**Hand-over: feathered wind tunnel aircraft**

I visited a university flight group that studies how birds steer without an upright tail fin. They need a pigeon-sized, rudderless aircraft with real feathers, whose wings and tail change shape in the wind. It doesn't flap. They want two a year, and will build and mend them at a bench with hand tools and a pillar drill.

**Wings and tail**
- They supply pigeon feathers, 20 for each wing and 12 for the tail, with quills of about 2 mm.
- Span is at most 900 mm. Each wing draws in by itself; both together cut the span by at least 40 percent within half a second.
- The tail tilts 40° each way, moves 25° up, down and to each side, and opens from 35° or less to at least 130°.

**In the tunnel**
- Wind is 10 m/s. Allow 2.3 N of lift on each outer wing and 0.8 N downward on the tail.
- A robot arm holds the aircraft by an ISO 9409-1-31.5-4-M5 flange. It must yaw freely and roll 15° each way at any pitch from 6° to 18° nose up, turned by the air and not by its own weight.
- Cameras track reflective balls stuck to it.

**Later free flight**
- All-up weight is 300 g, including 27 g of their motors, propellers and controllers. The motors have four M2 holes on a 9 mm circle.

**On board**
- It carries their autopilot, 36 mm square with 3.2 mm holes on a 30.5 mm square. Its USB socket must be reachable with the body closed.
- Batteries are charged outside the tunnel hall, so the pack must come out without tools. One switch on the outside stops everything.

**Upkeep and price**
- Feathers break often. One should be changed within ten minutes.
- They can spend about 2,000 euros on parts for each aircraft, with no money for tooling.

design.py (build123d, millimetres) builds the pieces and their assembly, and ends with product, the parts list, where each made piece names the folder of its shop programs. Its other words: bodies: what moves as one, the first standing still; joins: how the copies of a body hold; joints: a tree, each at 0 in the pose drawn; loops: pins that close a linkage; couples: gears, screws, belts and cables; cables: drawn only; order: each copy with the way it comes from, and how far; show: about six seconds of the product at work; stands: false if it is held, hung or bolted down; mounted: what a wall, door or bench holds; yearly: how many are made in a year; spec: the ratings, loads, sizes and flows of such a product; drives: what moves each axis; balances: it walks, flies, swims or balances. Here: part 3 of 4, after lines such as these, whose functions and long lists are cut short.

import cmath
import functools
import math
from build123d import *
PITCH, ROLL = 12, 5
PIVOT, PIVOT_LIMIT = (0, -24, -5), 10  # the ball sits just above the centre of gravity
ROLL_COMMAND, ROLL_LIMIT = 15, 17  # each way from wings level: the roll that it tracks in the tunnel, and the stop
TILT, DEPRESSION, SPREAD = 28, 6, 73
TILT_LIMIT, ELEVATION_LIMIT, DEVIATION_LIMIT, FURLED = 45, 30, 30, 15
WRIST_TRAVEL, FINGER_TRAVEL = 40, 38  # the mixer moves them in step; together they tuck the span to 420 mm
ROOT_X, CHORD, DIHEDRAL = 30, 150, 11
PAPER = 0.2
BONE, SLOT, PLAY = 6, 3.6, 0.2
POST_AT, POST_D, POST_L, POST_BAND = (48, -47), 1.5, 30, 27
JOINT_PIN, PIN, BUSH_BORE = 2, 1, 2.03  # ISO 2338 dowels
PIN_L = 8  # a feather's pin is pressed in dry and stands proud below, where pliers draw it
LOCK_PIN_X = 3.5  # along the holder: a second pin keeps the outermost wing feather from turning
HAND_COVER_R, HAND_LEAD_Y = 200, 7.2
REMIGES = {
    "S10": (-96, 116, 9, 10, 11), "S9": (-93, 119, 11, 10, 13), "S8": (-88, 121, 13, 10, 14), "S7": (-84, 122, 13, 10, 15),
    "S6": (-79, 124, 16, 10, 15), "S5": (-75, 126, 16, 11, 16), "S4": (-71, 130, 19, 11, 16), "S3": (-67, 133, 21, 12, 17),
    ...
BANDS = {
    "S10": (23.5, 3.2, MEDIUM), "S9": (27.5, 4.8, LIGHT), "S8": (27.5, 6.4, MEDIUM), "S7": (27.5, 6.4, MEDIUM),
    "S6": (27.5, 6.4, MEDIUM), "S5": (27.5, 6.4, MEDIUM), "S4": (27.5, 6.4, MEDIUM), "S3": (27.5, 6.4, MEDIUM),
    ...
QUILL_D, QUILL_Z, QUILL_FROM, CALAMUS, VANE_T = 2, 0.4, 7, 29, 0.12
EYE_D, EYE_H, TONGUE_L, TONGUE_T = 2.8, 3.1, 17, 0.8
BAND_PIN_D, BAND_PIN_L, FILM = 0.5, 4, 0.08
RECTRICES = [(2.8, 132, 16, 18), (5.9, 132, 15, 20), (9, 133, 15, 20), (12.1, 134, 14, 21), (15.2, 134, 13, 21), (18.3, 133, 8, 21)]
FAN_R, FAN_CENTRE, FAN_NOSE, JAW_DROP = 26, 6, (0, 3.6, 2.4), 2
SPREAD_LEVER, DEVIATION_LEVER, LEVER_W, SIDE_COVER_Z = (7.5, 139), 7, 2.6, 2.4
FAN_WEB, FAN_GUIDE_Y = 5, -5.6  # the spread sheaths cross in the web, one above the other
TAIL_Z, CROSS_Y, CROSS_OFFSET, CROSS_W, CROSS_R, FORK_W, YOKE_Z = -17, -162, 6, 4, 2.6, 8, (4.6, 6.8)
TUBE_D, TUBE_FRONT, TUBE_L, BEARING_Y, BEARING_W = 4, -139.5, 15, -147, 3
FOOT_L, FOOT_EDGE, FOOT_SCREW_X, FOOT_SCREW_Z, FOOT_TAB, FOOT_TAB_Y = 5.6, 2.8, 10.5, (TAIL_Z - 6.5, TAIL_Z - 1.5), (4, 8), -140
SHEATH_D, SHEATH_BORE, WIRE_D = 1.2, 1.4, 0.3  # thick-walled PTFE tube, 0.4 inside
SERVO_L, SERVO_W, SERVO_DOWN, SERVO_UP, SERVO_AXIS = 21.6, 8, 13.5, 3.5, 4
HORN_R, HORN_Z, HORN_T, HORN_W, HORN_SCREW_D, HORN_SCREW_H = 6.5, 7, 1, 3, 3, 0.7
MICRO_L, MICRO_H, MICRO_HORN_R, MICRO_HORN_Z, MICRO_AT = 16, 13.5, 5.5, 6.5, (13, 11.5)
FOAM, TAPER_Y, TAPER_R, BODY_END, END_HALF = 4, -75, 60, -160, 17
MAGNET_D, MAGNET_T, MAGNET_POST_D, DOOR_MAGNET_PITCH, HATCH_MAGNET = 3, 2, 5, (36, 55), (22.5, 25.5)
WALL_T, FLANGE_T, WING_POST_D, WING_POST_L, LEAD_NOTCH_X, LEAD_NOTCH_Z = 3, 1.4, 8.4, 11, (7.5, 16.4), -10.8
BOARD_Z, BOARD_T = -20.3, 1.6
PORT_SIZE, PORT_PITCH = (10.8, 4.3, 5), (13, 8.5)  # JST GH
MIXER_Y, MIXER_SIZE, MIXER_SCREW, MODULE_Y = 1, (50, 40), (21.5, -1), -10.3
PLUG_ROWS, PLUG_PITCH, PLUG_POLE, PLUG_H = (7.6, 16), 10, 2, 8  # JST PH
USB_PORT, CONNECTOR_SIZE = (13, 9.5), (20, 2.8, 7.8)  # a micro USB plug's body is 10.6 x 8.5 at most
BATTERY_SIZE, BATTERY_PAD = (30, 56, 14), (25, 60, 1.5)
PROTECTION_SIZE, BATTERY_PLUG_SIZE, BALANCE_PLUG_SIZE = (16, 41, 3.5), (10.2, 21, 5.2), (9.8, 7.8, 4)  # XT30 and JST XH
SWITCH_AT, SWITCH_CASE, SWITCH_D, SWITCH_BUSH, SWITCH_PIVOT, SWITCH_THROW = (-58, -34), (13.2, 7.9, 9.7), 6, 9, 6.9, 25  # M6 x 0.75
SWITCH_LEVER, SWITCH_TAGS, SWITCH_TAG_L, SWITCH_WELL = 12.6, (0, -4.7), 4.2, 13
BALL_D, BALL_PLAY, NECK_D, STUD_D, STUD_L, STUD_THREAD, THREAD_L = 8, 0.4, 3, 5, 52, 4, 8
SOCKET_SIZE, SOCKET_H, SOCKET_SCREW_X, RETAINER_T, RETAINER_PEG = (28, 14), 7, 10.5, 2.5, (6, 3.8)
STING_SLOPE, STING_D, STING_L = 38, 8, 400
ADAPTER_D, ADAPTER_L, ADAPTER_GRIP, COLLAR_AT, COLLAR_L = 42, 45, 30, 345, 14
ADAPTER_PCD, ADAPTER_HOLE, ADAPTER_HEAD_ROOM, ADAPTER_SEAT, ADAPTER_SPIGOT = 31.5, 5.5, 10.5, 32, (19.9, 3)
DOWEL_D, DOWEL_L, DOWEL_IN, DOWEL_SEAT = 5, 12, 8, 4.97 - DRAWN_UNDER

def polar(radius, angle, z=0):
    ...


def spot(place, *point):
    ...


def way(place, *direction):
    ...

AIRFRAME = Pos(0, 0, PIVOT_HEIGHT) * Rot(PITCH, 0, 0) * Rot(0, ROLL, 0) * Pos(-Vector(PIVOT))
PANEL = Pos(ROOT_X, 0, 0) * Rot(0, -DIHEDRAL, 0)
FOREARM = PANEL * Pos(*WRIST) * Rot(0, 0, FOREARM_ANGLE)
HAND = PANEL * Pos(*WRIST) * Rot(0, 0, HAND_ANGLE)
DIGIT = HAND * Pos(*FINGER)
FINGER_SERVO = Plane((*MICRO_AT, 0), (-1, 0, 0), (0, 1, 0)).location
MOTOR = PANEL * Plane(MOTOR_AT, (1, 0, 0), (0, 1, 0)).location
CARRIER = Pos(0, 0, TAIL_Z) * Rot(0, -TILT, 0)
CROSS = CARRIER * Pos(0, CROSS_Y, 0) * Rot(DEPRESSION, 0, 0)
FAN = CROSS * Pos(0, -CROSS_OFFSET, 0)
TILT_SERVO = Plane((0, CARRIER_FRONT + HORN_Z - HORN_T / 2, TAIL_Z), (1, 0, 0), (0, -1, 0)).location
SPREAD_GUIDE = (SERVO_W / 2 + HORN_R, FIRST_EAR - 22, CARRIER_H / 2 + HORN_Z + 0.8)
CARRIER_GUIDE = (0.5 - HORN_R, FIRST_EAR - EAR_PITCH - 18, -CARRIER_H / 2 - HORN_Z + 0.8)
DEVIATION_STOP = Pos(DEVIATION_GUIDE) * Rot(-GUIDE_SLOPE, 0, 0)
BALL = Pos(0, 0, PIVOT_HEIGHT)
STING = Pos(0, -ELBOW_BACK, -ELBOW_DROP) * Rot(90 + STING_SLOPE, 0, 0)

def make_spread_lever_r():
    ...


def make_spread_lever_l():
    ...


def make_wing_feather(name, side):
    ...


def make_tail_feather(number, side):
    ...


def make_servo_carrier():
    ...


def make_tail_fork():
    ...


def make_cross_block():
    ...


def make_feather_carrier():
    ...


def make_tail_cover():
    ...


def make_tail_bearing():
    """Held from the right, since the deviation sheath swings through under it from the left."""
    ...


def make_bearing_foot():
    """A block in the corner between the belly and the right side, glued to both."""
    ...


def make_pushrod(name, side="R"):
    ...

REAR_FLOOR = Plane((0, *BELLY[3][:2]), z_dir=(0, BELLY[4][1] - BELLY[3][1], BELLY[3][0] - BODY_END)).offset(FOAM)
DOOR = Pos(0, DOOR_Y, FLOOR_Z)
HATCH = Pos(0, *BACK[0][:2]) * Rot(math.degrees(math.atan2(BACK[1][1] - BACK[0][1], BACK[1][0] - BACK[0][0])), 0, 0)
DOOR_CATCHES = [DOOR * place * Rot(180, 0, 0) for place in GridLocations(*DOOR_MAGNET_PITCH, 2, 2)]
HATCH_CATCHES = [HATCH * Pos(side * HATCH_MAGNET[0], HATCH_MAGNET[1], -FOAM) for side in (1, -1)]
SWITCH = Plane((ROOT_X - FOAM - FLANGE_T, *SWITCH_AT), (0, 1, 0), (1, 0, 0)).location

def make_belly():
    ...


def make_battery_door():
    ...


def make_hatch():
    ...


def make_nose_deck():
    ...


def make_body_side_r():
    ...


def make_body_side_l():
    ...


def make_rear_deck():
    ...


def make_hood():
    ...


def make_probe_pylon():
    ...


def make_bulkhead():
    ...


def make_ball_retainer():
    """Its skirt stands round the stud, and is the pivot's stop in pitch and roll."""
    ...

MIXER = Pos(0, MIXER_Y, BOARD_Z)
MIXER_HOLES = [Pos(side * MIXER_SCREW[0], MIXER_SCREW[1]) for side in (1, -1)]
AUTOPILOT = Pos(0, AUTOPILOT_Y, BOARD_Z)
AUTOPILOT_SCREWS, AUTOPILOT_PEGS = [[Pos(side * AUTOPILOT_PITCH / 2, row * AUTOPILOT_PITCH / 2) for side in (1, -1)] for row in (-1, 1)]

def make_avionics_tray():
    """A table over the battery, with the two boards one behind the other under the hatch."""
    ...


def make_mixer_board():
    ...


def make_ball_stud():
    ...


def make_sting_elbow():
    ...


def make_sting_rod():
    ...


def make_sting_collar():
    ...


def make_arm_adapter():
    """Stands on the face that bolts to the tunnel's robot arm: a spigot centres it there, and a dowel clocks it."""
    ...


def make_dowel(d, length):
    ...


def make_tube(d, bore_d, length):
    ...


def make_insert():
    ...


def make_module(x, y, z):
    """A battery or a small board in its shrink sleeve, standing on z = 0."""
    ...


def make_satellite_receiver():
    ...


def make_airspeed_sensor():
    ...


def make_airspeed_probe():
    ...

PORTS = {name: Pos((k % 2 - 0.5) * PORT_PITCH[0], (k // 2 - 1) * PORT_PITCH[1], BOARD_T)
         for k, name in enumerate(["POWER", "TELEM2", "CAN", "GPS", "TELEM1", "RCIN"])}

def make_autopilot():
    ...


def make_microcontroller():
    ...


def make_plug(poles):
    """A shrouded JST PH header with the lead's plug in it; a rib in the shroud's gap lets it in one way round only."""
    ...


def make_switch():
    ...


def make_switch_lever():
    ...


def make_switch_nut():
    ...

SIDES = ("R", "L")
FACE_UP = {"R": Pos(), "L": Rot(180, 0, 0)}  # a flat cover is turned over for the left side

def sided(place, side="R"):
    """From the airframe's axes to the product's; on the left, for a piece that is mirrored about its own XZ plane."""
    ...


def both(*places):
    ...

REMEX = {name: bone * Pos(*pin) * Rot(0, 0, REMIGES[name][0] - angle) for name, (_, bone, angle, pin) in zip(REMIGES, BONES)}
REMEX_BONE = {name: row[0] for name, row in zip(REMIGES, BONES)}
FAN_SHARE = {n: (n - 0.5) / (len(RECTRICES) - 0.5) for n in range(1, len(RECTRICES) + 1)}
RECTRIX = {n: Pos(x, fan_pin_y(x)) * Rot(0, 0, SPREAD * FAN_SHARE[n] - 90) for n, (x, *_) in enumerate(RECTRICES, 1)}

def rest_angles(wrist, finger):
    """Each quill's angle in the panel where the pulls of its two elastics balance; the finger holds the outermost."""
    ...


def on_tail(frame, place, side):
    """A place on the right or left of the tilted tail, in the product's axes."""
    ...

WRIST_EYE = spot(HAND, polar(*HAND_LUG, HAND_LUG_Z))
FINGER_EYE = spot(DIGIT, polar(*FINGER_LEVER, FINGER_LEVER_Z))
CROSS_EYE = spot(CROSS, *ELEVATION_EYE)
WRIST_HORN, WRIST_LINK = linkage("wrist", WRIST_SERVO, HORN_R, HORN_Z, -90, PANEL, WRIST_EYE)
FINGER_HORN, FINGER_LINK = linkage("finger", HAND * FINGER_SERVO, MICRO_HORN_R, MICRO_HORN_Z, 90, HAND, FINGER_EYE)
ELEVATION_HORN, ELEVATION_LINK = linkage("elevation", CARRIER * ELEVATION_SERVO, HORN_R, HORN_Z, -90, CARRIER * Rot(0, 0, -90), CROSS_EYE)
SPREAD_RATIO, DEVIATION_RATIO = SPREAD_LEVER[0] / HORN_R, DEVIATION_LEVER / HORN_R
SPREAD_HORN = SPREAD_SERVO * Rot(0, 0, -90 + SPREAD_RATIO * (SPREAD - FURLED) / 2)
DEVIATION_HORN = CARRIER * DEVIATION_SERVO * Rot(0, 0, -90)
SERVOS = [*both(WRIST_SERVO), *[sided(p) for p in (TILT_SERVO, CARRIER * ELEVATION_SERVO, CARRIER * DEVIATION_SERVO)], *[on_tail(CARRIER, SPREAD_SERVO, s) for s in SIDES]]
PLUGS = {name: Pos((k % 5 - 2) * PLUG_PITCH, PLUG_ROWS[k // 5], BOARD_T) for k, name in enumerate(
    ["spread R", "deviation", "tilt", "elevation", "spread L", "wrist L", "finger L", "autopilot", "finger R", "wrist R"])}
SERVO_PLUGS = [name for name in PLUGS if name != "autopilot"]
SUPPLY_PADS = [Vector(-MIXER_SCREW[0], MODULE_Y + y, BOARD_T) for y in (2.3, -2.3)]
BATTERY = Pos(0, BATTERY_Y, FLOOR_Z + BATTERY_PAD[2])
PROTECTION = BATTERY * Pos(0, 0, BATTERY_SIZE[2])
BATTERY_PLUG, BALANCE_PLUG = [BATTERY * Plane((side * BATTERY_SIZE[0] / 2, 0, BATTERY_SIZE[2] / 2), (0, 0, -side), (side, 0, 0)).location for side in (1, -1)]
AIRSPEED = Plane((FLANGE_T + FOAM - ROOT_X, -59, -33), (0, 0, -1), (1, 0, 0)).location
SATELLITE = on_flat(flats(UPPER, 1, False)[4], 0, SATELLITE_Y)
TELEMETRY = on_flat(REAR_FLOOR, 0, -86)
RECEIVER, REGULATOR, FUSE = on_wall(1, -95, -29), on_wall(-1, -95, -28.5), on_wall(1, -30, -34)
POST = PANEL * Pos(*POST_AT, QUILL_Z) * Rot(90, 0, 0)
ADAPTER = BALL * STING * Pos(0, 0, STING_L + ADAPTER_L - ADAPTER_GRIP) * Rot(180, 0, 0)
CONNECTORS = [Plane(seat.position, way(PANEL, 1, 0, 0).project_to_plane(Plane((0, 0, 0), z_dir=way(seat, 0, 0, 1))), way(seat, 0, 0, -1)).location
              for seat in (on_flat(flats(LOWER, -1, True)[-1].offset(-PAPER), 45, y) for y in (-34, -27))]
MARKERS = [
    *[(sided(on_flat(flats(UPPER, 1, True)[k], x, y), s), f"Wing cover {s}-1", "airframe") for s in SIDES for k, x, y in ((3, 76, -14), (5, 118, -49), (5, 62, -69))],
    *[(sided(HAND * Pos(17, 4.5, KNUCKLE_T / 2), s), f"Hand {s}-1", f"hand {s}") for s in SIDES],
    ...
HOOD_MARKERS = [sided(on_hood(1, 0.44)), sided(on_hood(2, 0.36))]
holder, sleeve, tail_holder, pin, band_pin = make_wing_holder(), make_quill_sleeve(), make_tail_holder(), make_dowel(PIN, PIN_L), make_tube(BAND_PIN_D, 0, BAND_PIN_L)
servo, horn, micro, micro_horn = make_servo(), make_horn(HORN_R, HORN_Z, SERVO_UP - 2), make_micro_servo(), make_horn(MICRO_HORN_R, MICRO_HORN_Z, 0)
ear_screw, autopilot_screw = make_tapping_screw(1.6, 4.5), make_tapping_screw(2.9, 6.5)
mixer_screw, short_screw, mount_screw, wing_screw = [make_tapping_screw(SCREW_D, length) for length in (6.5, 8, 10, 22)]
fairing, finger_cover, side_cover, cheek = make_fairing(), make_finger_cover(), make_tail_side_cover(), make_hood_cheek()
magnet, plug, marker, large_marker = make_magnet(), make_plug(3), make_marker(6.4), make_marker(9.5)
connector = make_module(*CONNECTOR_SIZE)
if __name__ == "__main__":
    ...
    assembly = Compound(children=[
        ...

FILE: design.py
        *[place * micro_horn for place in both(FINGER_HORN)],  # Finger horn
        sided(WRIST_LINK, "R") * make_pushrod("wrist", "R"),  # Wrist rod R-1
        sided(WRIST_LINK, "L") * make_pushrod("wrist", "L"),  # Wrist rod L-1
        sided(FINGER_LINK, "R") * make_pushrod("finger", "R"),  # Finger rod R-1
        sided(FINGER_LINK, "L") * make_pushrod("finger", "L"),  # Finger rod L-1
        *[place * holder for place in both(*REMEX.values())],  # Wing holder
        *[place * sleeve for place in both(*REMEX.values())],  # Quill sleeve
        *[place * band_pin for place in both(*[REMEX[name] * Pos(at, 0, QUILL_Z - BAND_PIN_L / 2) for name, (at, *_) in BANDS.items()])],  # Band pin
        *[place * Pos(0, 0, BONE / 2 - PIN_L) * pin for place in both(*REMEX.values())],  # Feather pin
        sided(REMEX["S10"], "R") * make_wing_feather("S10", "R"),  # Feather S10 R-1
        sided(REMEX["S9"], "R") * make_wing_feather("S9", "R"),  # Feather S9 R-1
        sided(REMEX["S8"], "R") * make_wing_feather("S8", "R"),  # Feather S8 R-1
        sided(REMEX["S7"], "R") * make_wing_feather("S7", "R"),  # Feather S7 R-1
        sided(REMEX["S6"], "R") * make_wing_feather("S6", "R"),  # Feather S6 R-1
        sided(REMEX["S5"], "R") * make_wing_feather("S5", "R"),  # Feather S5 R-1
        sided(REMEX["S4"], "R") * make_wing_feather("S4", "R"),  # Feather S4 R-1
        sided(REMEX["S3"], "R") * make_wing_feather("S3", "R"),  # Feather S3 R-1
        sided(REMEX["S2"], "R") * make_wing_feather("S2", "R"),  # Feather S2 R-1
        sided(REMEX["S1"], "R") * make_wing_feather("S1", "R"),  # Feather S1 R-1
        sided(REMEX["P1"], "R") * make_wing_feather("P1", "R"),  # Feather P1 R-1
        sided(REMEX["P2"], "R") * make_wing_feather("P2", "R"),  # Feather P2 R-1
        sided(REMEX["P3"], "R") * make_wing_feather("P3", "R"),  # Feather P3 R-1
        sided(REMEX["P4"], "R") * make_wing_feather("P4", "R"),  # Feather P4 R-1
        sided(REMEX["P5"], "R") * make_wing_feather("P5", "R"),  # Feather P5 R-1
        sided(REMEX["P6"], "R") * make_wing_feather("P6", "R"),  # Feather P6 R-1
        sided(REMEX["P7"], "R") * make_wing_feather("P7", "R"),  # Feather P7 R-1
        sided(REMEX["P8"], "R") * make_wing_feather("P8", "R"),  # Feather P8 R-1
        sided(REMEX["P9"], "R") * make_wing_feather("P9", "R"),  # Feather P9 R-1
        sided(REMEX["P10"], "R") * make_wing_feather("P10", "R"),  # Feather P10 R-1
        sided(REMEX["S10"], "L") * make_wing_feather("S10", "L"),  # Feather S10 L-1
        sided(REMEX["S9"], "L") * make_wing_feather("S9", "L"),  # Feather S9 L-1
        sided(REMEX["S8"], "L") * make_wing_feather("S8", "L"),  # Feather S8 L-1
        sided(REMEX["S7"], "L") * make_wing_feather("S7", "L"),  # Feather S7 L-1
        sided(REMEX["S6"], "L") * make_wing_feather("S6", "L"),  # Feather S6 L-1
        sided(REMEX["S5"], "L") * make_wing_feather("S5", "L"),  # Feather S5 L-1
        sided(REMEX["S4"], "L") * make_wing_feather("S4", "L"),  # Feather S4 L-1
        sided(REMEX["S3"], "L") * make_wing_feather("S3", "L"),  # Feather S3 L-1
        sided(REMEX["S2"], "L") * make_wing_feather("S2", "L"),  # Feather S2 L-1
        sided(REMEX["S1"], "L") * make_wing_feather("S1", "L"),  # Feather S1 L-1
        sided(REMEX["P1"], "L") * make_wing_feather("P1", "L"),  # Feather P1 L-1
        sided(REMEX["P2"], "L") * make_wing_feather("P2", "L"),  # Feather P2 L-1
        sided(REMEX["P3"], "L") * make_wing_feather("P3", "L"),  # Feather P3 L-1
        sided(REMEX["P4"], "L") * make_wing_feather("P4", "L"),  # Feather P4 L-1
        sided(REMEX["P5"], "L") * make_wing_feather("P5", "L"),  # Feather P5 L-1
        sided(REMEX["P6"], "L") * make_wing_feather("P6", "L"),  # Feather P6 L-1
        sided(REMEX["P7"], "L") * make_wing_feather("P7", "L"),  # Feather P7 L-1
        sided(REMEX["P8"], "L") * make_wing_feather("P8", "L"),  # Feather P8 L-1
        sided(REMEX["P9"], "L") * make_wing_feather("P9", "L"),  # Feather P9 L-1
        sided(REMEX["P10"], "L") * make_wing_feather("P10", "L"),  # Feather P10 L-1
        sided(CARRIER) * make_servo_carrier(),  # Servo carrier-1
        sided(CARRIER * Pos(0, TUBE_FRONT, 0) * Rot(90, 0, 0)) * make_tube(TUBE_D, 2.5, TUBE_L),  # Torque tube-1
        sided(CARRIER * Pos(0, CROSS_Y, 0)) * make_tail_fork(),  # Tail fork-1
        AIRFRAME * make_tail_bearing(),  # Tail bearing-1
        AIRFRAME * make_bearing_foot(),  # Bearing foot-1
        *[sided(Pos(FOOT_SCREW_X, BEARING_Y - BEARING_W / 2, z) * Rot(90, 0, 0)) * short_screw for z in FOOT_SCREW_Z],  # Bearing screw
        sided(CROSS) * make_cross_block(),  # Cross block-1
        sided(CROSS * Pos(-FORK_W / 2, 0, 0) * Rot(0, 90, 0)) * make_dowel(JOINT_PIN, FORK_W),  # Elevation pin-1
        sided(FAN * Pos(0, 0, -BONE / 2 - JAW_DROP)) * make_dowel(JOINT_PIN, BONE + JAW_DROP),  # Deviation pin-1
        sided(ELEVATION_LINK) * make_pushrod("elevation"),  # Elevation rod-1
        sided(FAN) * make_feather_carrier(),  # Feather carrier-1
        *[on_tail(FAN, RECTRIX[n], s) * tail_holder for s in SIDES for n in range(1, 6)],  # Tail holder
        on_tail(FAN, RECTRIX[6], "R") * make_spread_lever_r(),  # Spread lever R-1
        on_tail(FAN, RECTRIX[6], "L") * make_spread_lever_l(),  # Spread lever L-1
        *[on_tail(FAN, place * Pos(0, 0, BONE / 2 - PIN_L), s) * pin for s in SIDES for place in RECTRIX.values()],  # Feather pin
        *[place * Pos(LOCK_PIN_X, 0, BONE / 2 - PIN_L) * pin for place in both(REMEX["P10"])],  # Feather pin
        on_tail(FAN, RECTRIX[1], "R") * make_tail_feather(1, "R"),  # Tail feather 1 R-1
        on_tail(FAN, RECTRIX[2], "R") * make_tail_feather(2, "R"),  # Tail feather 2 R-1
        on_tail(FAN, RECTRIX[3], "R") * make_tail_feather(3, "R"),  # Tail feather 3 R-1
        on_tail(FAN, RECTRIX[4], "R") * make_tail_feather(4, "R"),  # Tail feather 4 R-1
        on_tail(FAN, RECTRIX[5], "R") * make_tail_feather(5, "R"),  # Tail feather 5 R-1
        on_tail(FAN, RECTRIX[6], "R") * make_tail_feather(6, "R"),  # Tail feather 6 R-1
        on_tail(FAN, RECTRIX[1], "L") * make_tail_feather(1, "L"),  # Tail feather 1 L-1
        on_tail(FAN, RECTRIX[2], "L") * make_tail_feather(2, "L"),  # Tail feather 2 L-1
        on_tail(FAN, RECTRIX[3], "L") * make_tail_feather(3, "L"),  # Tail feather 3 L-1
        on_tail(FAN, RECTRIX[4], "L") * make_tail_feather(4, "L"),  # Tail feather 4 L-1
        on_tail(FAN, RECTRIX[5], "L") * make_tail_feather(5, "L"),  # Tail feather 5 L-1
        on_tail(FAN, RECTRIX[6], "L") * make_tail_feather(6, "L"),  # Tail feather 6 L-1
        sided(FAN * Pos(0, 0, (BONE + PAPER) / 2)) * make_tail_cover(),  # Tail cover-1
        *[on_tail(FAN, RECTRIX[6] * Pos(0, 0, SIDE_COVER_Z + PAPER / 2), s) * FACE_UP[s] * side_cover for s in SIDES],  # Tail side cover
        AIRFRAME * make_belly(),  # Belly-1
        AIRFRAME * make_nose_deck(),  # Nose deck-1
        sided(HATCH * Pos(0, 0, -FOAM / 2)) * make_hatch(),  # Hatch-1
        sided(DOOR * Pos(0, 0, -FOAM / 2)) * make_battery_door(),  # Battery door-1
        *[sided(catch * Pos(0, 0, z)) * magnet for z in (-MAGNET_T, 0) for catch in DOOR_CATCHES + HATCH_CATCHES],  # Magnet
        AIRFRAME * make_body_side_r(),  # Body side R-1
        AIRFRAME * make_body_side_l(),  # Body side L-1
        AIRFRAME * make_rear_deck(),  # Rear deck-1
        AIRFRAME * make_hood(),  # Hood-1
        *[sided(Plane.YZ.offset(x * (ROOT_X - FOAM / 2)).location) * cheek for x in (1, -1)],  # Hood cheek
        AIRFRAME * make_probe_pylon(),  # Probe pylon-1
        AIRFRAME * make_airspeed_probe(),  # Airspeed probe-1
        AIRFRAME * make_bulkhead(),  # Bulkhead-1
        sided(Pos(PIVOT)) * make_ball_retainer(),  # Ball retainer-1
        *[place * short_screw for place in both(Pos(PIVOT) * Pos(SOCKET_SCREW_X, 0, -RETAINER_T) * Rot(180, 0, 0))],  # Retainer screw
        AIRFRAME * make_avionics_tray(),  # Avionics tray-1
        sided(AUTOPILOT) * make_autopilot(),  # Autopilot-1
        *[sided(AUTOPILOT * hole * Pos(0, 0, BOARD_T)) * autopilot_screw for hole in AUTOPILOT_SCREWS],  # Board screw
        sided(MIXER) * make_mixer_board(),  # Mixer board-1
        *[sided(MIXER * hole * Pos(0, 0, BOARD_T)) * mixer_screw for hole in MIXER_HOLES],  # Mixer screw
        sided(MIXER * Pos(0, MODULE_Y, BOARD_T)) * make_microcontroller(),  # Microcontroller-1
        *[sided(MIXER * PLUGS[name]) * plug for name in SERVO_PLUGS],  # Servo plug
        sided(MIXER * PLUGS["autopilot"]) * make_plug(4),  # Autopilot plug-1
        *[place * connector for place in both(*CONNECTORS)],  # Lead connector
        sided(DOOR) * make_module(*BATTERY_PAD),  # Battery pad-1
        sided(BATTERY) * make_module(*BATTERY_SIZE),  # Battery-1
        sided(PROTECTION) * make_module(*PROTECTION_SIZE),  # Protection board-1
        sided(BATTERY_PLUG) * make_module(*BATTERY_PLUG_SIZE),  # Battery plug-1
        sided(BALANCE_PLUG) * make_module(*BALANCE_PLUG_SIZE),  # Balance plug-1
        sided(FUSE) * make_module(2.4, 7, 2.4),  # Fuse-1
        sided(SWITCH) * make_switch(),  # Switch-1
        sided(SWITCH * Pos(0, 0, SWITCH_PIVOT) * Rot(0, SWITCH_THROW / 2, 0)) * make_switch_lever(),  # Switch lever-1
        sided(SWITCH * Pos(0, 0, FLANGE_T)) * make_switch_nut(),  # Switch nut-1
        sided(REGULATOR) * make_module(14, 22, 5),  # Regulator-1
        sided(RECEIVER) * make_module(12, 22, 4),  # Receiver-1
        sided(TELEMETRY) * make_module(26, 18, 5),  # Telemetry radio-1
        sided(AIRSPEED) * make_airspeed_sensor(),  # Airspeed sensor-1
        sided(SATELLITE) * make_satellite_receiver(),  # Satellite receiver-1
        *[place * marker for place, *_ in MARKERS],  # Marker
        *[place * large_marker for place in HOOD_MARKERS],  # Large marker
        BALL * make_ball_stud(),  # Ball stud-1
        BALL * make_sting_elbow(),  # Sting elbow-1
        BALL * STING * make_sting_rod(),  # Sting rod-1
        BALL * STING * Pos(0, 0, COLLAR_AT) * make_sting_collar(),  # Sting collar-1
        ADAPTER * make_arm_adapter(),  # Arm adapter-1
        ADAPTER * Pos(ADAPTER_PCD / 2, 0, DOWEL_IN - DOWEL_L) * make_dowel(DOWEL_D, DOWEL_L),  # Flange dowel-1
        BALL * Pos(0, 0, -STUD_L) * make_insert(),  # Insert-1
    ])


# ---------------------------------------------------------------- the product

def made(name, material, finish, **more):
    return {name: {"folder": name.lower().replace(" ", "_"), "material": material, "finish": finish, **more}}


def bought(name, what, material, finish, grams, **more):
    return {name: {"bought": what, "material": material, "finish": finish, "grams": grams, **more}}


def pairs(*names):
    return [f"{name} {side}" for name in names for side in SIDES]


def copies(name, first, count):
    return [f"{name}-{first + k}" for k in range(count)]


WHITE, PLUMAGE = "white plastic", "#f4f2ee paint"  # paper, foam board and feathers are white by themselves and uncoated
ELASTIC = (0.9, "#d9c27a rubber")
TAPE = "glue"  # adhesive tape, which peels off for service
# The elevation linkage asks 123 degrees of its servo, the finger's 107, and no other more than 90
SERVO = "digital servo 4.7 g, 8 mm, 5 V 0.6 A, 0.13 N m, 140 deg travel"
MICRO = "servo 2 g, 8 mm, 5 V 0.2 A, 0.02 N m, 120 deg travel"
TOGGLE = "miniature toggle switch M6, on-off, 5 A 28 V DC"
pieces = {}
for name in ["Wing frame", *pairs("Hand", "Finger", "Motor mount", "Spread lever"), "Wing holder", "Tail holder", "Servo carrier", "Tail fork", "Cross block",
             "Feather carrier", "Tail bearing", "Bearing foot", "Bulkhead", "Ball retainer", "Avionics tray", "Probe pylon"]:
    pieces |= made(name, "PA12", WHITE)
for name in ["Centre cover", *pairs("Wing cover", "Under cover", "Hand cover"), "Finger cover", "Tail cover", "Tail side cover", "Rear deck", "Hood"]:
    pieces |= made(name, "card", WHITE, flexible=True)
for name in ["Belly", "Nose deck", "Hatch", "Battery door", *pairs("Body side"), "Hood cheek"]:
    pieces |= made(name, "foam", WHITE)  # paper-faced foam board
for name in [*pairs("Wrist rod", "Finger rod"), "Elevation rod"]:
    pieces |= made(name, "spring steel", "steel")
for name in ("Forearm slip sheet", "Hand slip sheet"):
    pieces |= made(name, "PTFE", WHITE, flexible=True)
for side, word in zip(SIDES, ("right", "left")):
    for name, row in REMIGES.items():
        pieces |= bought(f"Feather {name} {side}", f"white pigeon feather, {word} wing, {name}", "keratin", PLUMAGE, round(row[1] / 900, 2), flexible=True)
    for n in RECTRIX:
        pieces |= bought(f"Tail feather {n} {side}", f"white pigeon feather, {word} tail, {n}", "keratin", PLUMAGE, 0.13, flexible=True)
pieces |= {
    **made("Bushing", "brass C360", "brass"),
    **made("Mixer board", "FR4", "green plastic"),
    **made("Fairing", "PLA", WHITE),
    **made("Sting elbow", "PETG", "#8c1c24 plastic"),
    **made("Sting collar", "PLA", WHITE),
    **made("Arm adapter", "ABS", "#e8dcc0 plastic"),
    **made("Ball stud", "stainless steel 303", "steel"),
    **made("Sting rod", "stainless steel 304", "blackened steel"),

    **bought("Servo", SERVO, "PA6", "black plastic", 4.4),
    **bought("Horn", SERVO, "acetal (POM)", "#e0b020 plastic", 0.3),
    **bought("Tilt horn", SERVO, "acetal (POM)", "#e0b020 plastic", 0.3),
    **bought("Elevation horn", SERVO, "acetal (POM)", "#e0b020 plastic", 0.3),
    **bought("Wire horn", SERVO, "acetal (POM)", "#e0b020 plastic", 0.3),
    **bought("Finger servo", MICRO, "ABS", WHITE, 1.9),
    **bought("Finger horn", MICRO, "acetal (POM)", WHITE, 0.1),
    **bought("Quill sleeve", "adhesive-lined heat-shrink sleeve 3.2 mm, 13 long", "PVC", "#efeadb plastic", 0.03),
    **bought("Band pin", "sewing pin 0.5 mm, cut to 4", "steel", "steel", 0.006),
    **bought("Band post", "carbon fibre rod 1.5 x 30", "carbon fibre", "black plastic", 0.08),
    **bought("Torque tube", "carbon fibre tube 4 x 2.5 x 15", "carbon fibre", "black plastic", 0.2),
    **bought("Airspeed probe", "pitot-static tube 2.5 x 95 with two hose stubs", "aluminium", "steel", 1.5),
    **bought("Autopilot", "PixRacer autopilot, 5 V 0.2 A, two inertial units, barometer and compass", "FR4", "black plastic", 10.5),
    **bought("Microcontroller", "Teensy 4.0 microcontroller module, 5 V 0.1 A, with its VUSB link cut", "FR4", "green plastic", 4),
    **bought("Servo plug", "JST PH header B3B-PH-K with its keyed plug, 2 A", "PA6", WHITE, 0.3),
    **bought("Autopilot plug", "JST PH header B4B-PH-K with its keyed plug, 2 A", "PA6", WHITE, 0.4),
    **bought("Lead connector", "keyed three-pole servo connector pair, 3 A", "PA6", "black plastic", 0.6),
    **bought("Battery pad", "self-adhesive hook-and-loop tape 25 x 60, both halves", "PA6", "black plastic", 0.8),
    **bought("Battery", "lithium polymer battery 2S 7.4 V 850 mAh 25C", "lithium polymer", "#2a4a8c plastic", 48),
    **bought("Protection board", "2S lithium protection board 8 A with thermistor, against deep discharge, overcharge and short circuit", "FR4", "green plastic", 3),
    **bought("Fuse", "axial fuse 2.4 x 7, 5 A slow", "ceramic", "green plastic", 0.2),
    **bought("Battery plug", "XT30 keyed two-pole battery connector pair, 15 A", "PA6", "yellow plastic", 1.8),
    **bought("Balance plug", "JST XH keyed three-pole balance plug for the charger, 3 A", "PA6", WHITE, 0.3),
    **bought("Switch", TOGGLE, "steel", "steel", 3.2, threads=[{"male": True, "d": SWITCH_D, "pitch": 0.75, "from": [0, 0, SWITCH_BUSH], "to": [0, 0, 0]}]),
    **bought("Switch lever", TOGGLE, "brass", "chrome", 0.7),
    **bought("Switch nut", "panel nut M6 x 0.75, 8 across flats", "brass", "steel", 0.4, threads=[{"male": False, "d": SWITCH_D, "pitch": 0.75, "from": [0, 0, 0], "to": [0, 0, 2]}]),
    **bought("Regulator", "switching regulator module, 7.4 V to 5 V 6 A, with short-circuit protection", "FR4", "dark grey plastic", 5),
    **bought("Receiver", "2.4 GHz control receiver, 5 V 0.03 A", "FR4", "dark grey plastic", 2),
    **bought("Telemetry radio", "915 MHz telemetry radio, 5 V 0.1 A", "FR4", "dark grey plastic", 4),
    **bought("Airspeed sensor", "differential pressure sensor MS4525DO on its CAN board, 5 V 0.03 A", "FR4", "black plastic", 3.5),
    **bought("Satellite receiver", "GPS receiver with compass, 5 V 0.05 A", "FR4", "dark grey plastic", 14),
    **bought("Marker", "reflective motion capture marker 6.4 mm on its base", "PS", "grey paint", 0.1),
    **bought("Large marker", "reflective motion capture marker 9.5 mm on its base", "PS", "grey paint", 0.4),
    "Feather pin": {"bought": "ISO2338 1x8"},
    "Wrist pin": {"bought": "ISO2338 2x12"},
    "Finger pin": {"bought": "ISO2338 2x10"},
    "Elevation pin": {"bought": "ISO2338 2x8"},
    "Deviation pin": {"bought": "ISO2338 2x8"},
    "Flange dowel": {"bought": "ISO2338 5x12"},
    "Magnet": {"bought": "MAGNET 3x2"},
    "Servo screw": {"bought": "TAPPING 1.6x4.5"},
    "Horn screw": {"bought": "TAPPING 1.6x4.5"},
    "Mixer screw": {"bought": "TAPPING 2.2x6.5"},
    "Mount screw": {"bought": "TAPPING 2.2x10"},
    "Retainer screw": {"bought": "TAPPING 2.2x8"},
    "Bearing screw": {"bought": "TAPPING 2.2x8"},
    "Wing screw": {"bought": "TAPPING 2.2x22"},
    "Board screw": {"bought": "TAPPING 2.9x6.5"},
    "Insert": {"bought": "INSERT M4x8"},
}

bodies = {"sting": ["Arm adapter-1", "Sting rod-1", "Sting collar-1", "Sting elbow-1", "Ball stud-1", "Insert-1", "Flange dowel-1"],
          "airframe": [], "switch lever": ["Switch lever-1"]}
joins, joints, loops, couples, drives, cables = [], [], [], [], [], []


def fit(body, names, place=None, toward=(0, 0, 1), travel=20, to=None, how="glue", **more):
    """Enters copies in their body, joins them to others, and gives the step that puts them in."""
    names = [names] if isinstance(names, str) else names
    bodies.setdefault(body, []).extend(names)
    joins.extend([name, other, how] for name in names for other in ([to] if isinstance(to, str) else to or []))
    return {"put": names, **({"from": list(way(place, *toward)), "travel": travel} if place else {}), **more}


def group(name, steps, place, toward, travel):
    return [{"group": name, "steps": steps}, {"put": ["@" + name], "from": list(way(place, *toward)), "travel": travel}]


def moves(place, *runs):
    return [list(way(place, *run)) for run in runs]


def hinge(name, on, body, place, sense=1, limits=None):
    joints.append({"name": name, "type": "hinge", "on": on, "moves": body, "at": list(place.position), "axis": list(way(place, 0, 0, sense)), **({"range": limits} if limits else {})})


def cable(d, finish, *legs):
    """A cable through legs (body, place, point, point, ...); several finishes give as many cores, laid round that line."""
    cores = [finish] if isinstance(finish, str) else finish
    points = [(body, spot(place, *p)) for body, place, *run in legs for p in run]
    runs = [(b[1] - a[1]).normalized() for a, b in zip(points, points[1:])]
    headings = [(u + v).normalized() for u, v in zip(runs[:1] + runs, runs + runs[-1:])]
    lay = d / 2 / math.sin(math.pi / len(cores)) if len(cores) > 1 else 0
    for k, core in enumerate(cores):
        aside, through = Plane((0, 0, 0), z_dir=runs[0]).from_local_coords(polar(1, 360 * k / len(cores))), []
        for (body, point), heading in zip(points, headings):
            aside = (aside - heading * aside.dot(heading)).normalized()
            through.append([body, list(point + aside * lay), list(heading)])
        cables.append({"d": d, "finish": core, "through": through})


def servo_unit(n):
    return [f"Servo-{n}", [*copies("Horn", 1, 2), "Tilt horn-1", "Elevation horn-1", *copies("Wire horn", 1, 3)][n - 1]]


def servo_steps(n, name, on, horn_body=None, sense=1):
    """Sets servo n on its ears and screws it down."""
    place = SERVOS[n - 1]
    if not horn_body:
        hinge(f"{name} servo", on, f"{name} horn", place, sense)
    step = fit(on, f"Servo-{n}", place)
    step["put"] = step["put"] + fit(horn_body or f"{name} horn", servo_unit(n)[1])["put"]
    return [step, fit(on, copies("Servo screw", 2 * n - 1, 2), place, travel=6)]


def pushrod(name, copy, link, eye, lever):
    """A pushrod is hooked into its lever and its loose horn, and the horn is then set on its spline."""
    pin = next(joint["axis"] for joint in joints if joint["name"] == f"{name} servo")
    joints.append({"name": f"{name} rod", "type": "ball", "on": f"{name} horn", "moves": f"{name} rod", "at": list(link.position), "axis": pin})
    loops.append({"between": [f"{name} rod", lever], "at": list(eye), "axis": list(way(link, 0, 0, 1)), "type": "ball"})
    return fit(f"{name} rod", copy, in_place="threaded")


def drive(joint, by, stall, least, most):
    """Torque is rated at the linkage's least ratio over the range, speed at its greatest."""
    drives.append({"joint": joint, "by": by, "rated": round(stall * least / 3, 3), "peak": round(stall * least, 3), "speed": round(400 / most)})


# Through the elastics each feather answers to both wrist and finger. Its couple names one of them, with that joint's travel and
# the turn of the feather's own bone, and holds while the two move in step, as the mixer moves them
FOLLOWS = {"forearm": ("wrist", WRIST_TRAVEL, 0), "hand": ("finger", FINGER_TRAVEL, WRIST_TRAVEL), "finger": ("finger", FINGER_TRAVEL, WRIST_TRAVEL + FINGER_TRAVEL)}
SPREAD_REST, TUCKED_REST = rest_angles(0, 0), rest_angles(-WRIST_TRAVEL, -FINGER_TRAVEL)


def wing_steps(k, s):
    """One wing's bones, drives and feathers, on the frame."""
    panel, hand, digit, sense = sided(PANEL, s), sided(HAND, s), sided(DIGIT, s), 1 - 2 * k
    body = {"forearm": "airframe", "hand": f"hand {s}", "finger": f"finger {s}"}
    bone = {"forearm": "Wing frame-1", "hand": f"Hand {s}-1", "finger": f"Finger {s}-1"}
    hinge(f"wrist {s}", "airframe", body["hand"], hand, sense, [-WRIST_TRAVEL, 0])
    hinge(f"finger {s}", body["hand"], body["finger"], digit, sense, [-FINGER_TRAVEL, 0])
    hinge(f"finger {s} servo", body["hand"], f"finger {s} horn", sided(HAND * FINGER_SERVO, s), sense)
    drive(f"wrist {s}", servo_unit(k + 1), 0.13, 1.07, 1.1)
    drive(f"finger {s}", [f"Finger servo-{k + 1}", f"Finger horn-{k + 1}"], 0.02, 2.45, 4)

    def bushings(first, into):
        return [fit(body[into], f"Bushing-{4 * k + first + n}", panel, (0, 0, z), 4, bone[into], "press") for n, z in enumerate((1, -1))]

    finger_servo = fit(body["hand"], f"Finger servo-{k + 1}", sided(HAND * FINGER_SERVO, s), to=bone["hand"])
    finger_servo["put"] = finger_servo["put"] + fit(f"finger {s} horn", f"Finger horn-{k + 1}")["put"]
    wrist_servo = servo_steps(k + 1, f"wrist {s}", "airframe", sense=sense)
    wrist_servo[0]["from"] = list(way(panel, 0, 0, -1))
    steps = [
        *bushings(1, "forearm"),
        *wrist_servo,
        fit("airframe", f"Band post-{k + 1}", sided(POST, s), travel=12, to=bone["forearm"]),
        *group(f"hand {s}", [
            fit(body["hand"], bone["hand"]), *bushings(9, "hand"), *bushings(11, "hand"), finger_servo,
            *group(f"finger {s}", [fit(body["finger"], bone["finger"]), *bushings(3, "finger")], hand, (1, 0, 0), 15),
            fit(body["finger"], f"Finger pin-{k + 1}", panel, travel=12, to=bone["finger"], how="press"),
            pushrod(f"finger {s}", f"Finger rod {s}-1", sided(FINGER_LINK, s), sided(Pos(FINGER_EYE), s).position, body["finger"]),
        ], sided(FOREARM, s), (-1, 0, 0), 20),
        fit("airframe", f"Wrist pin-{k + 1}", panel, travel=14, to=bone["forearm"], how="press"),  # both dowels run, oiled, in the hand's widely spaced bushings
        pushrod(f"wrist {s}", f"Wrist rod {s}-1", sided(WRIST_LINK, s), sided(Pos(WRIST_EYE), s).position, body["hand"]),
        fit("airframe", copies("Forearm slip sheet", 2 * k + 1, 2), sided(FOREARM, s), (0, sense, 0), 6),
        fit(body["hand"], copies("Hand slip sheet", 2 * k + 1, 2), hand, (0, -sense, 0), 6),
    ]
    chain = []
    for n, name in reversed(list(enumerate(REMIGES, len(REMIGES) * k + 1))):
        place, on, plume = sided(REMEX[name], s), REMEX_BONE[name], f"Feather {name} {s}-1"
        own = body[on] if name == "P10" else f"{name} {s}"
        steps += group(f"feather {name} {s}", [
            fit(own, f"Wing holder-{n}"),
            fit(own, f"Quill sleeve-{n}", place, (1, 0, 0), 14, f"Wing holder-{n}"),
            fit(own, plume, place, (1, 0, 0), 14, [f"Quill sleeve-{n}", f"Wing holder-{n}"]),
            fit(own, f"Band pin-{n}", place, travel=5, to=plume),
        ], place, (1, -0.3 * sense if name == "P10" else 0, 0), 12)
        steps.append(fit(body[on], f"Feather pin-{n}", place, (0, 0, -1), PIN_L, bone[on], "press"))
        if name == "P10":  # the second pin also grips the holder
            steps.append(fit(own, f"Feather pin-{2 * len(REMIGES) + 2 * len(RECTRICES) + k + 1}", place, (0, 0, -1), PIN_L, [bone[on], f"Wing holder-{n}"], "press"))
        chain.append((own, place, (BANDS[name][0], 0, QUILL_Z + 1.5)))
        if name == "P2":
            chain.append((body["hand"], Pos(), (spot(place, *chain[-1][2]) + spot(sided(REMEX["P1"], s), *chain[-1][2])) / 2))
        if name != "P10":
            hinge(f"feather {name} {s}", body[on], own, place, sense)
            driver, travel, carried = FOLLOWS[on]
            share = (SPREAD_REST[name] - TUCKED_REST[name] - carried) / travel
            couples.append({"follows": f"feather {name} {s}", "drive": f"{driver} {s}", "ratio": round(share, 3), "cable": True})
    cable(*ELASTIC, *chain, ("airframe", sided(POST, s), (0, 0, POST_BAND)))
    return steps


def fan_steps(k, s):
    """One half of the tail fan, on its carrier. The wires cross, so the opposite servo spreads it."""
    steps, sense = [], 1 - 2 * k
    for n in reversed(RECTRIX):
        place, own = on_tail(FAN, RECTRIX[n], s), f"T{n} {s}"
        holder = f"Spread lever {s}-1" if n == 6 else f"Tail holder-{5 * k + n}"
        steps += group(f"tail feather {n} {s}", [fit(own, holder), fit(own, f"Tail feather {n} {s}-1", place, (1, 0, 0), 8, holder)], place, (1, 0, 0), 10)
        steps.append(fit("tail", f"Feather pin-{2 * len(REMIGES) + 6 * k + n}", place, (0, 0, -1), PIN_L, "Feather carrier-1", "press"))
        if n == 6:
            hinge(f"spread {s}", "tail", own, place, sense, [FURLED - SPREAD, 0])
        else:
            hinge(f"tail feather {n} {s}", "tail", own, place, sense)
            couples.append({"follows": f"tail feather {n} {s}", "drive": f"spread {s}", "ratio": FAN_SHARE[n], "cable": True})
    couples.append({"follows": f"spread {s} servo", "drive": f"spread {s}", "ratio": SPREAD_RATIO, "cable": True})
    drive(f"spread {s}", servo_unit(7 - k), 0.13, 1.1, 1.25)
    other = SIDES[1 - k]
    carrier, fan, (gx, gy, gz) = sided(CARRIER), sided(FAN), SPREAD_GUIDE
    x, z = -sense, -sense * SHEATH_BORE / 2
    sheath = [("tail boom", carrier, (x * gx, gy + 2, gz), (x * gx, gy - 2, gz), (x * gx, gy - 5, gz)),
              ("airframe", AIRFRAME, (x * 14 - 2, -108, -9 + 6.5 * x), (x * 21.5, -119.5, -11.5 + 8.5 * x), (x * 32, -133, -15 + 12.5 * x), (x * 37.5, -148.5, -17.5 + 16 * x)),
              ("tail", fan, (x * 35, 4, -1.5 - 1.5 * x), (x * 21, -4.2, z), (x * 12, -5.4, z), *[(x * along, FAN_GUIDE_Y, z) for along in (FAN_WEB, 1.5 - FAN_WEB, -FAN_WEB)])]
    cable(SHEATH_D, "light grey plastic", *sheath)
    cable(WIRE_D, "steel", (f"spread {s} horn", on_tail(CARRIER, SPREAD_HORN, other), (HORN_R, 0, HORN_Z + 0.6)), *sheath,
          (f"T6 {s}", on_tail(FAN, RECTRIX[6] * Pos(polar(*SPREAD_LEVER, z)), s), (0, 0, 0)))
    return steps


PIVOT_RANGE = {"tilt": [-ROLL_LIMIT - ROLL, ROLL_LIMIT - ROLL], "lean": [-PIVOT_LIMIT, PIVOT_LIMIT]}  # roll and pitch; it yaws freely
joints.append({"name": "pivot", "type": "ball", "on": "sting", "moves": "airframe", "at": list(BALL.position), "axis": [0, 0, 1], "range": PIVOT_RANGE, "holds_by": "load"})  # balanced on the ball, and turned by the airflow
hinge("tilt", "airframe", "tail boom", sided(TILT_SERVO), 1, [-TILT_LIMIT - TILT, TILT_LIMIT - TILT])
hinge("elevation", "tail boom", "cross block", sided(CROSS * Rot(0, -90, 0)), 1, [DEPRESSION - ELEVATION_LIMIT, DEPRESSION + ELEVATION_LIMIT])
hinge("deviation", "cross block", "tail", sided(FAN), 1, [-DEVIATION_LIMIT, DEVIATION_LIMIT])
hinge("switch", "airframe", "switch lever", sided(SWITCH * Pos(0, 0, SWITCH_PIVOT) * Rot(90, 0, 0)), 1, [0, SWITCH_THROW])
joints[-1]["holds_by"] = ["Switch-1", "Switch lever-1"]  # its own over-centre spring
drive("tilt", servo_unit(3), 0.13, 1, 1)
drive("elevation", servo_unit(4), 0.13, 1.75, 3.2)
drive("deviation", servo_unit(5), 0.13, 1.07, 1.12)
couples.append({"follows": "deviation servo", "drive": "deviation", "ratio": -DEVIATION_RATIO, "cable": True})
cable(*ELASTIC, *[(f"T{n} {s}", on_tail(FAN, RECTRIX[n], s), (TONGUE_L + 1, 0, -1.45)) for s, way_round in zip(SIDES, (-1, 1)) for n in list(RECTRIX)[::way_round]])
# Between their two stops the spread sheaths are 124 long and the deviation sheath 53.3, so each keeps a bow in every posture
DEVIATION_SHEATH = [("tail boom", sided(CARRIER), Vector(CARRIER_GUIDE) + (0, 2, 0), Vector(CARRIER_GUIDE) - (0, 4, 0), (-8, -124, -12.3), (-9, -136.5, -8.7), (-7.5, -145.5, -3.3)),
                    ("cross block", sided(CROSS * DEVIATION_STOP), (0, 7, 0), (0, 2, 0), (0, -2, 0))]
cable(SHEATH_D, "light grey plastic", *DEVIATION_SHEATH)
cable(WIRE_D, "steel", ("deviation horn", sided(DEVIATION_HORN), (HORN_R, 0, HORN_Z - 0.6)), *DEVIATION_SHEATH, ("tail", sided(FAN), (-DEVIATION_LEVER, 0, SLOT / 2 - 0.1)))

BODY_SIDES = ["Body side R-1", "Body side L-1"]
ALONG_LEVER = way(Rot(0, SWITCH_THROW / 2, 0), 0, 0, SWITCH_LEVER)
tail_unit = [
    fit("tail boom", "Servo carrier-1"),
    *servo_steps(4, "elevation", "tail boom"),
    *servo_steps(5, "deviation", "tail boom"),
    *servo_steps(6, "spread L", "tail boom"),
    *servo_steps(7, "spread R", "tail boom", sense=-1),
    fit("tail boom", "Torque tube-1", AIRFRAME, (0, -1, 0), 8, "Servo carrier-1"),
    fit("airframe", "Tail bearing-1", AIRFRAME, (0, -1, 0), 14),
    fit("tail boom", "Tail fork-1", AIRFRAME, (0, -1, 0), 8, "Torque tube-1"),
    fit("cross block", "Cross block-1", AIRFRAME, (0, -1, 0), 10),
    fit("tail boom", "Elevation pin-1", sided(CROSS), (-1, 0, 0), 10, "Tail fork-1"),
    pushrod("elevation", "Elevation rod-1", sided(ELEVATION_LINK), spot(AIRFRAME, CROSS_EYE), "cross block"),
    *group("bulkhead", [
        fit("airframe", "Bulkhead-1", to=["Belly-1", *BODY_SIDES]),
        *servo_steps(3, "tilt", "airframe", "tail boom"),
        fit("airframe", "Switch-1", put=["Switch-1", "Switch lever-1"], path=moves(sided(SWITCH), (0, 0, -SWITCH_BUSH - 0.5), -ALONG_LEVER)),
        fit("airframe", "Switch nut-1", path=moves(sided(SWITCH), (0, 0, SWITCH_BUSH), ALONG_LEVER)),
        fit("airframe", "Airspeed sensor-1", sided(AIRSPEED), travel=10, to="Bulkhead-1", how=TAPE),
    ], AIRFRAME, (0, 1, 0), 20),
    fit("tail boom", copies("Horn screw", 1, 2), AIRFRAME, (0, 1, 0), 30),
    {"put": ["Ball stud-1"], "from": list(way(AIRFRAME, 0, 0, -1)), "travel": 10},
    fit("airframe", "Ball retainer-1", BALL, (0, 0, -1), STUD_L + 20),
    fit("airframe", copies("Retainer screw", 1, 2), AIRFRAME, (0, 0, -1), 11),
]
CATCHES = len(DOOR_CATCHES + HATCH_CATCHES)
avionics = [
    fit("airframe", "Avionics tray-1", to="Belly-1"),
    *[fit("airframe", f"Magnet-{n}", sided(catch), travel=6, to="Avionics tray-1") for n, catch in enumerate(DOOR_CATCHES + HATCH_CATCHES, 1)],
    fit("airframe", "Autopilot-1", AIRFRAME),
    fit("airframe", copies("Board screw", 1, 2), AIRFRAME),
    *group("mixer", [
        fit("airframe", "Mixer board-1"),
        fit("airframe", ["Microcontroller-1", "Autopilot plug-1", *copies("Servo plug", 1, len(SERVO_PLUGS))], AIRFRAME, to="Mixer board-1", how="solder"),
    ], AIRFRAME, (0, 0, 1), 20),
    fit("airframe", copies("Mixer screw", 1, 2), AIRFRAME),
]
battery = [
    fit("airframe", "Battery door-1"),
    fit("airframe", copies("Magnet", CATCHES + 1, len(DOOR_CATCHES)), AIRFRAME, travel=6, to="Battery door-1"),
    fit("airframe", "Battery pad-1", AIRFRAME, to="Battery door-1"),
    fit("airframe", "Battery-1", AIRFRAME, to="Battery pad-1", how=TAPE),
    *[fit("airframe", name, sided(place), travel=8, to="Battery-1", how=TAPE)  # of the plug, only the pack's own half is taped
      for name, place in (("Protection board-1", PROTECTION), ("Battery plug-1", BATTERY_PLUG), ("Balance plug-1", BALANCE_PLUG))],
]
hatch = [
    fit("airframe", "Hatch-1"),
    fit("airframe", copies("Magnet", CATCHES + len(DOOR_CATCHES) + 1, len(HATCH_CATCHES)), sided(HATCH), (0, 0, -1), 6, "Hatch-1"),
    fit("airframe", copies("Hood cheek", 1, 2), AIRFRAME, to="Hatch-1"),
    fit("airframe", "Hood-1", AIRFRAME, travel=45, to=copies("Hood cheek", 1, 2)),
]
joins += [[f"Magnet-{CATCHES + n}", f"Magnet-{n}", "magnet"] for n in range(1, CATCHES + 1)]
order = [
    fit("airframe", "Belly-1"),
    *group("avionics", avionics, AIRFRAME, (0, 0, 1), 40),
    fit("airframe", "Telemetry radio-1", AIRFRAME, travel=40, to="Belly-1", how=TAPE),
    fit("airframe", "Bearing foot-1", sided(REAR_FLOOR.location), to="Belly-1"),
    *group("tail unit", tail_unit, AIRFRAME, (0, 0, 1), 70),
    fit("airframe", copies("Bearing screw", 1, 2), AIRFRAME, (0, -1, 0), 9),
    fit("airframe", "Nose deck-1", AIRFRAME, travel=40, to="Belly-1"),
    # The hoses are pushed on while both sides are still open
    *group("probe", [fit("airframe", "Probe pylon-1", to="Nose deck-1"), fit("airframe", "Airspeed probe-1", AIRFRAME, (0, 0, -1), to="Probe pylon-1")], AIRFRAME, (0, 0, 1), 20),
    *group("right side", [
        fit("airframe", BODY_SIDES[0], to=["Belly-1", "Nose deck-1", "Bearing foot-1"]),
        fit("airframe", ["Receiver-1", "Fuse-1"], AIRFRAME, (-1, 0, 0), to=BODY_SIDES[0], how=TAPE),
    ], AIRFRAME, (1, 0, 0), 20),
    *group("left side", [
        fit("airframe", BODY_SIDES[1], to=["Belly-1", "Nose deck-1"]),
        fit("airframe", "Regulator-1", AIRFRAME, (1, 0, 0), to=BODY_SIDES[1], how=TAPE),
    ], AIRFRAME, (-1, 0, 0), 20),
    fit("airframe", "Rear deck-1", AIRFRAME, travel=25, to=BODY_SIDES, how=TAPE),
    *group("wing", [fit("airframe", "Wing frame-1"), *wing_steps(0, "R"), *wing_steps(1, "L")], AIRFRAME, (0, 0, 1), 30),
    fit("airframe", copies("Wing screw", 1, 2), AIRFRAME, travel=25),
    *group("tail fan", [fit("tail", "Feather carrier-1"), *fan_steps(0, "R"), *fan_steps(1, "L")], sided(FAN), (0, -1, 0), 15),
    fit("tail", "Deviation pin-1", sided(FAN), travel=8, to="Feather carrier-1"),
    *[fit(f"T6 {s}", f"Tail side cover-{k}", sided(FAN), travel=8, to=f"Spread lever {s}-1") for k, s in enumerate(SIDES, 1)],
    fit("tail", "Tail cover-1", sided(FAN), travel=8, to="Feather carrier-1"),
    fit("airframe", "Centre cover-1", AIRFRAME, to="Wing frame-1"),
    *[step for k, s in enumerate(SIDES, 1) for step in (
        fit(f"finger {s}", f"Finger cover-{k}", path=moves(sided(DIGIT, s), (0, 0, 0.1), (20, 0, 0.1)), to=f"Finger {s}-1"),
        fit(f"hand {s}", f"Hand cover {s}-1", sided(PANEL, s), to=f"Hand {s}-1"),
        fit("airframe", f"Wing cover {s}-1", AIRFRAME, to="Wing frame-1"),
        *group(f"under cover {s}", [fit("airframe", f"Under cover {s}-1", to="Wing frame-1", how=TAPE),
                                    fit("airframe", copies("Lead connector", 2 * k - 1, 2), sided(PANEL, s), to=f"Under cover {s}-1", how=TAPE)], sided(PANEL, s), (0, 0, -1), 20),
        fit("airframe", f"Motor mount {s}-1", sided(MOTOR, s)),
        fit("airframe", f"Mount screw-{k}", sided(PANEL, s), (0, 0, -1), 14),
        fit("airframe", f"Fairing-{k}", sided(MOTOR, s), to=f"Motor mount {s}-1", how=TAPE))],
    fit("airframe", "Satellite receiver-1", AIRFRAME, to="Centre cover-1"),
    *group("hatch", hatch, sided(HATCH), (0, 0, 1), 45),  # every lead is plugged in from above before this
    *group("battery", battery, AIRFRAME, (0, 0, -1), 30),
    *[fit(body, f"Marker-{k}", place, travel=8, to=base, how=TAPE) for k, (place, base, body) in enumerate(MARKERS, 1)],
    fit("airframe", copies("Large marker", 1, 2), AIRFRAME, to="Hood-1", how=TAPE),
    *group("elbow", [{"put": ["Sting elbow-1"]}, {"put": ["Insert-1"], "from": [0, 0, 1], "travel": 10}], BALL, (0, 0, -1), 15),  # with thread locker
    *group("sting", [
        {"put": ["Arm adapter-1"]},
        {"put": ["Flange dowel-1"], "from": list(way(ADAPTER, 0, 0, -1)), "travel": DOWEL_L},
        {"put": ["Sting rod-1"], "from": list(way(ADAPTER, 0, 0, 1)), "travel": ADAPTER_GRIP + 5},
        {"put": ["Sting collar-1"], "from": list(way(ADAPTER, 0, 0, 1)), "travel": STING_L},
    ], ADAPTER, (0, 0, -1), 25),
]
joins += [["Sting rod-1", other, "glue"] for other in ("Arm adapter-1", "Sting elbow-1", "Sting collar-1")]
joins.append(["Flange dowel-1", "Arm adapter-1", "press"])
joins.append(["Insert-1", "Sting elbow-1", "press"])  # knurled and melted in

# Supply rails
#   7.4 V, 4.3 A peak: battery > protection board > battery plug > 5 A fuse > switch (worked from outside, it stops everything) > regulator
#   5 V, 5.1 A with all servos stalled: regulator > mixer board > microcontroller, and ten branches that each have a resettable 0.75 A fuse:
#   seven servos at 0.6 A, two at 0.2 A, and the autopilot's POWER socket at 0.4 A
#   the microcontroller's VUSB link is cut before it is soldered in, so its USB socket neither feeds this rail nor is fed by it
# Signals
#   each servo: one three-core lead from its keyed plug on the mixer board, pulsed by the microcontroller through 330 ohms
#   autopilot: TELEM2 to the mixer board, RCIN to the receiver, TELEM1 to the telemetry radio, GPS to the satellite receiver and
#   CAN to the airspeed sensor; the last four take their 5 V from those sockets
CORE_D, POWER_D = 0.6, 1.3  # PTFE-insulated AWG 30 for 2 A, and AWG 20 for 10 A
POWER, DATA = ["red plastic", "black plastic"], [WHITE, "yellow plastic"]
LEAD, FINGER_LEAD, BUS = [*POWER, WHITE], ["red plastic", "brown plastic", "#d9822b plastic"], POWER + DATA


def inside(*points):
    return "airframe", AIRFRAME, *points


def from_plug(name):
    """A lead's start: out of the top of its plug and aft, the front row over the rear."""
    top = spot(MIXER * PLUGS[name], 0, -0.5, PLUG_H)
    rise = 2.7 if PLUGS[name].position.Y < sum(PLUG_ROWS) / 2 else 4.2
    return inside(top, top + (0, -1, rise - 0.9), top + (0, -4.5, rise))


def to_port(name):
    """A lead's end: from the side, and down into one of the autopilot's sockets."""
    top = spot(AUTOPILOT * PORTS[name], 0, 0, PORT_SIZE[2])
    out = math.copysign(1, top.X)
    return inside(top + (6 * out, -3, 4.5), top + (1.2 * out, -0.3, 3), top)


def hairpin(start, end, ahead):
    """Half a circle between two points, bulging toward the nose (1) or the tail (-1)."""
    centre, across = (Vector(start) + Vector(end)) / 2, (Vector(start) - Vector(end)) / 2
    return [centre + across * p.X + (0, ahead * across.length * p.Y, 0) for p in (polar(1, turn) for turn in range(0, 181, 45))]


def to_regulator(x):
    return "airframe", sided(REGULATOR), (x, 15, 3.8), (x, 11, 2.5)


for s, x in zip(SIDES, (1, -1)):
    panel, half, high = sided(PANEL, s), CONNECTOR_SIZE[0] / 2, CONNECTOR_SIZE[2] / 2
    wrist_joiner, finger_joiner = [sided(place, s) for place in CONNECTORS]
    for name, joiner, run in (("wrist", wrist_joiner, [(20 * x, -5, -6.4), (19 * x, -22, -5.5), (21 * x, -31, -2)]),
                              ("finger", finger_joiner, [(14 * x, -6, -6.4), (19.5 * x, -19, -2), (22 * x, -25, -1.2)])):
        cable(CORE_D, LEAD, from_plug(f"{name} {s}"), inside(*run), ("airframe", joiner, (-half - 9, 0, high), (-half, 0, high)))
    cable(CORE_D, LEAD, ("airframe", wrist_joiner, (half, 0, high), (half + 9, 0, high)), ("airframe", panel, (47, -33 * x, 3), (53, -29 * x, 2), (54, -23.2 * x, 0.7)))
    cable(CORE_D, FINGER_LEAD, ("airframe", finger_joiner, (half, 0, high), (half + 8, 0, high)),
          ("airframe", panel, (40, -19 * x, 2), (43, -6 * x, 3), (52, 0.5 * x, 3), (68, 3 * x, 3.2), (78, 3.5 * x, 3.8), (88, 5 * x, 3.8), (94, 7 * x, 3.6), (99, 8.5 * x, 0.6)),
          (f"hand {s}", sided(HAND, s), (-5, HAND_LEAD_Y * x, 0), (2, HAND_LEAD_Y * x, 0), (MICRO_AT[0] - SERVO_AXIS, HAND_LEAD_Y * x, 0)))
    cable(CORE_D, LEAD, from_plug(f"spread {SIDES[s == 'R']}"), inside((18.5 * x, -14, -8), (17.3 * x, -28, -9.3), (14.8 * x, -43, -9.3), (14.8 * x, -52, -9.3)),
          ("tail boom", sided(CARRIER), (16 * x, -61, 2 - 5 * x), (17 * x, -69 - 3 * x, -5 - 2 * x), (13.5 * x, -71.5 - 3 * x, -8), (11 * x, -69, -8), (8.1 * x, -68, -8)))  # a loop of slack for the tilt
for name, x, run in (("deviation", -1, [(-3, -64, 15), (0, -78, 11), (0, -87.6, 8.5)]), ("elevation", 1, [(14, -68, 0), (13.5, -88, -2), (9, -106, -5), (4, -115, -6)])):
    cable(CORE_D, LEAD, from_plug(name), inside((12 * x, -11, -7), (14.5 * x, -20, 3), (15 * x, -28, 6.5), (14 * x, -35, 1), (13.5 * x, -42, -6.5), (13.5 * x, -52, -7)),  # an arch of slack for the tilt
          ("tail boom", sided(CARRIER), *run))
cable(CORE_D, LEAD, from_plug("tilt"), inside((-7, -9, -10), (-13, -21, -12.5), spot(TILT_SERVO, -14, 0.5, -SERVO_DOWN - 5), spot(TILT_SERVO, -14, 0, -SERVO_DOWN)))

# Both poles and the tap between the cells go to the protection board, and to the balance plug
cable(1, LEAD, ("airframe", sided(PROTECTION), (0, -27, 0), (0, -24.5, 1.6), (0, -PROTECTION_SIZE[1] / 2, 1.8)))
cable(1, LEAD, ("airframe", sided(BALANCE_PLUG), (0, 20, 0), (0, 15, 2), (0, BALANCE_PLUG_SIZE[1] / 2, 2)))
TAG_END = -SWITCH_CASE[2] - SWITCH_TAG_L

for finish, pole, onward in zip(POWER, (1, -1), ([("airframe", sided(FUSE), (-0.5, 8, 1.2), (0, 3.5, 1.2))],
                                                 [inside((23, -30, -39), (20, -48, -41.5), (10, -66, -41.5), (-6, -72, -38), (-16, -76, -35.5)), to_regulator(5.4)])):
    end, middle, wall = BATTERY_PLUG_SIZE[1] / 2, BATTERY_PLUG_SIZE[2] / 2, 23.8 + 0.8 * pole
    cable(POWER_D, finish, ("airframe", sided(PROTECTION), (PROTECTION_SIZE[0] / 2, 18 - 1.5 * pole, 1.8), (14, 19 - 2 * pole, 1.5)),
          ("airframe", sided(BATTERY_PLUG), (-3 - 1.8 * pole, end + 6 - 1.5 * pole, middle), (-2.5 * pole, end, middle)))
    # A loop of slack lets the pack out through the door before its plug is parted
    tag, out, back = spot(BATTERY_PLUG, -2.5 * pole, -end, middle), -35 - 5 * pole, -34 + 4.7 * pole
    turn = tag - (0, 4, 0)
    cable(POWER_D, finish, inside(tag, *hairpin(turn, (wall, turn.Y, out), -1), (wall, turn.Y + 4, out), (wall, 20, out),
                                  *hairpin((wall, 24, out), (wall, 24, back), 1), (wall, 20, back), (wall, -10, back)), *onward)
cable(POWER_D, POWER[0], ("airframe", sided(FUSE), (0, -3.5, 1.2), (-0.5, -8, 2)), inside((19, -45, -37), (10, -49.5, -37)),
      ("airframe", sided(SWITCH * Pos(SWITCH_TAGS[0], 0, TAG_END)), (3.5, -1, -2.6), (0, 0, 0)))
cable(POWER_D, POWER[0], ("airframe", sided(SWITCH * Pos(SWITCH_TAGS[1], 0, TAG_END)), (0, 0, 0), (-1, -0.5, -4)), inside((-6, -70, -36), (-16, -75, -33.5)), to_regulator(2.4))
for pad, finish, pole in zip(SUPPLY_PADS, POWER, (1, -1)):
    cable(POWER_D, finish, ("airframe", sided(MIXER), pad, pad + (0, -2, 4.2 + pole), pad + (-1, -7, 6 + pole)),
          ("airframe", sided(Pos(0, 0, 0.8 * pole)), (-23, -24, -16), (-21, -35, -25), (-15.5, -46, -28.5), (-15, -62, -29), (-18, -73, -27.5)), to_regulator(-3.9 - 1.5 * pole))
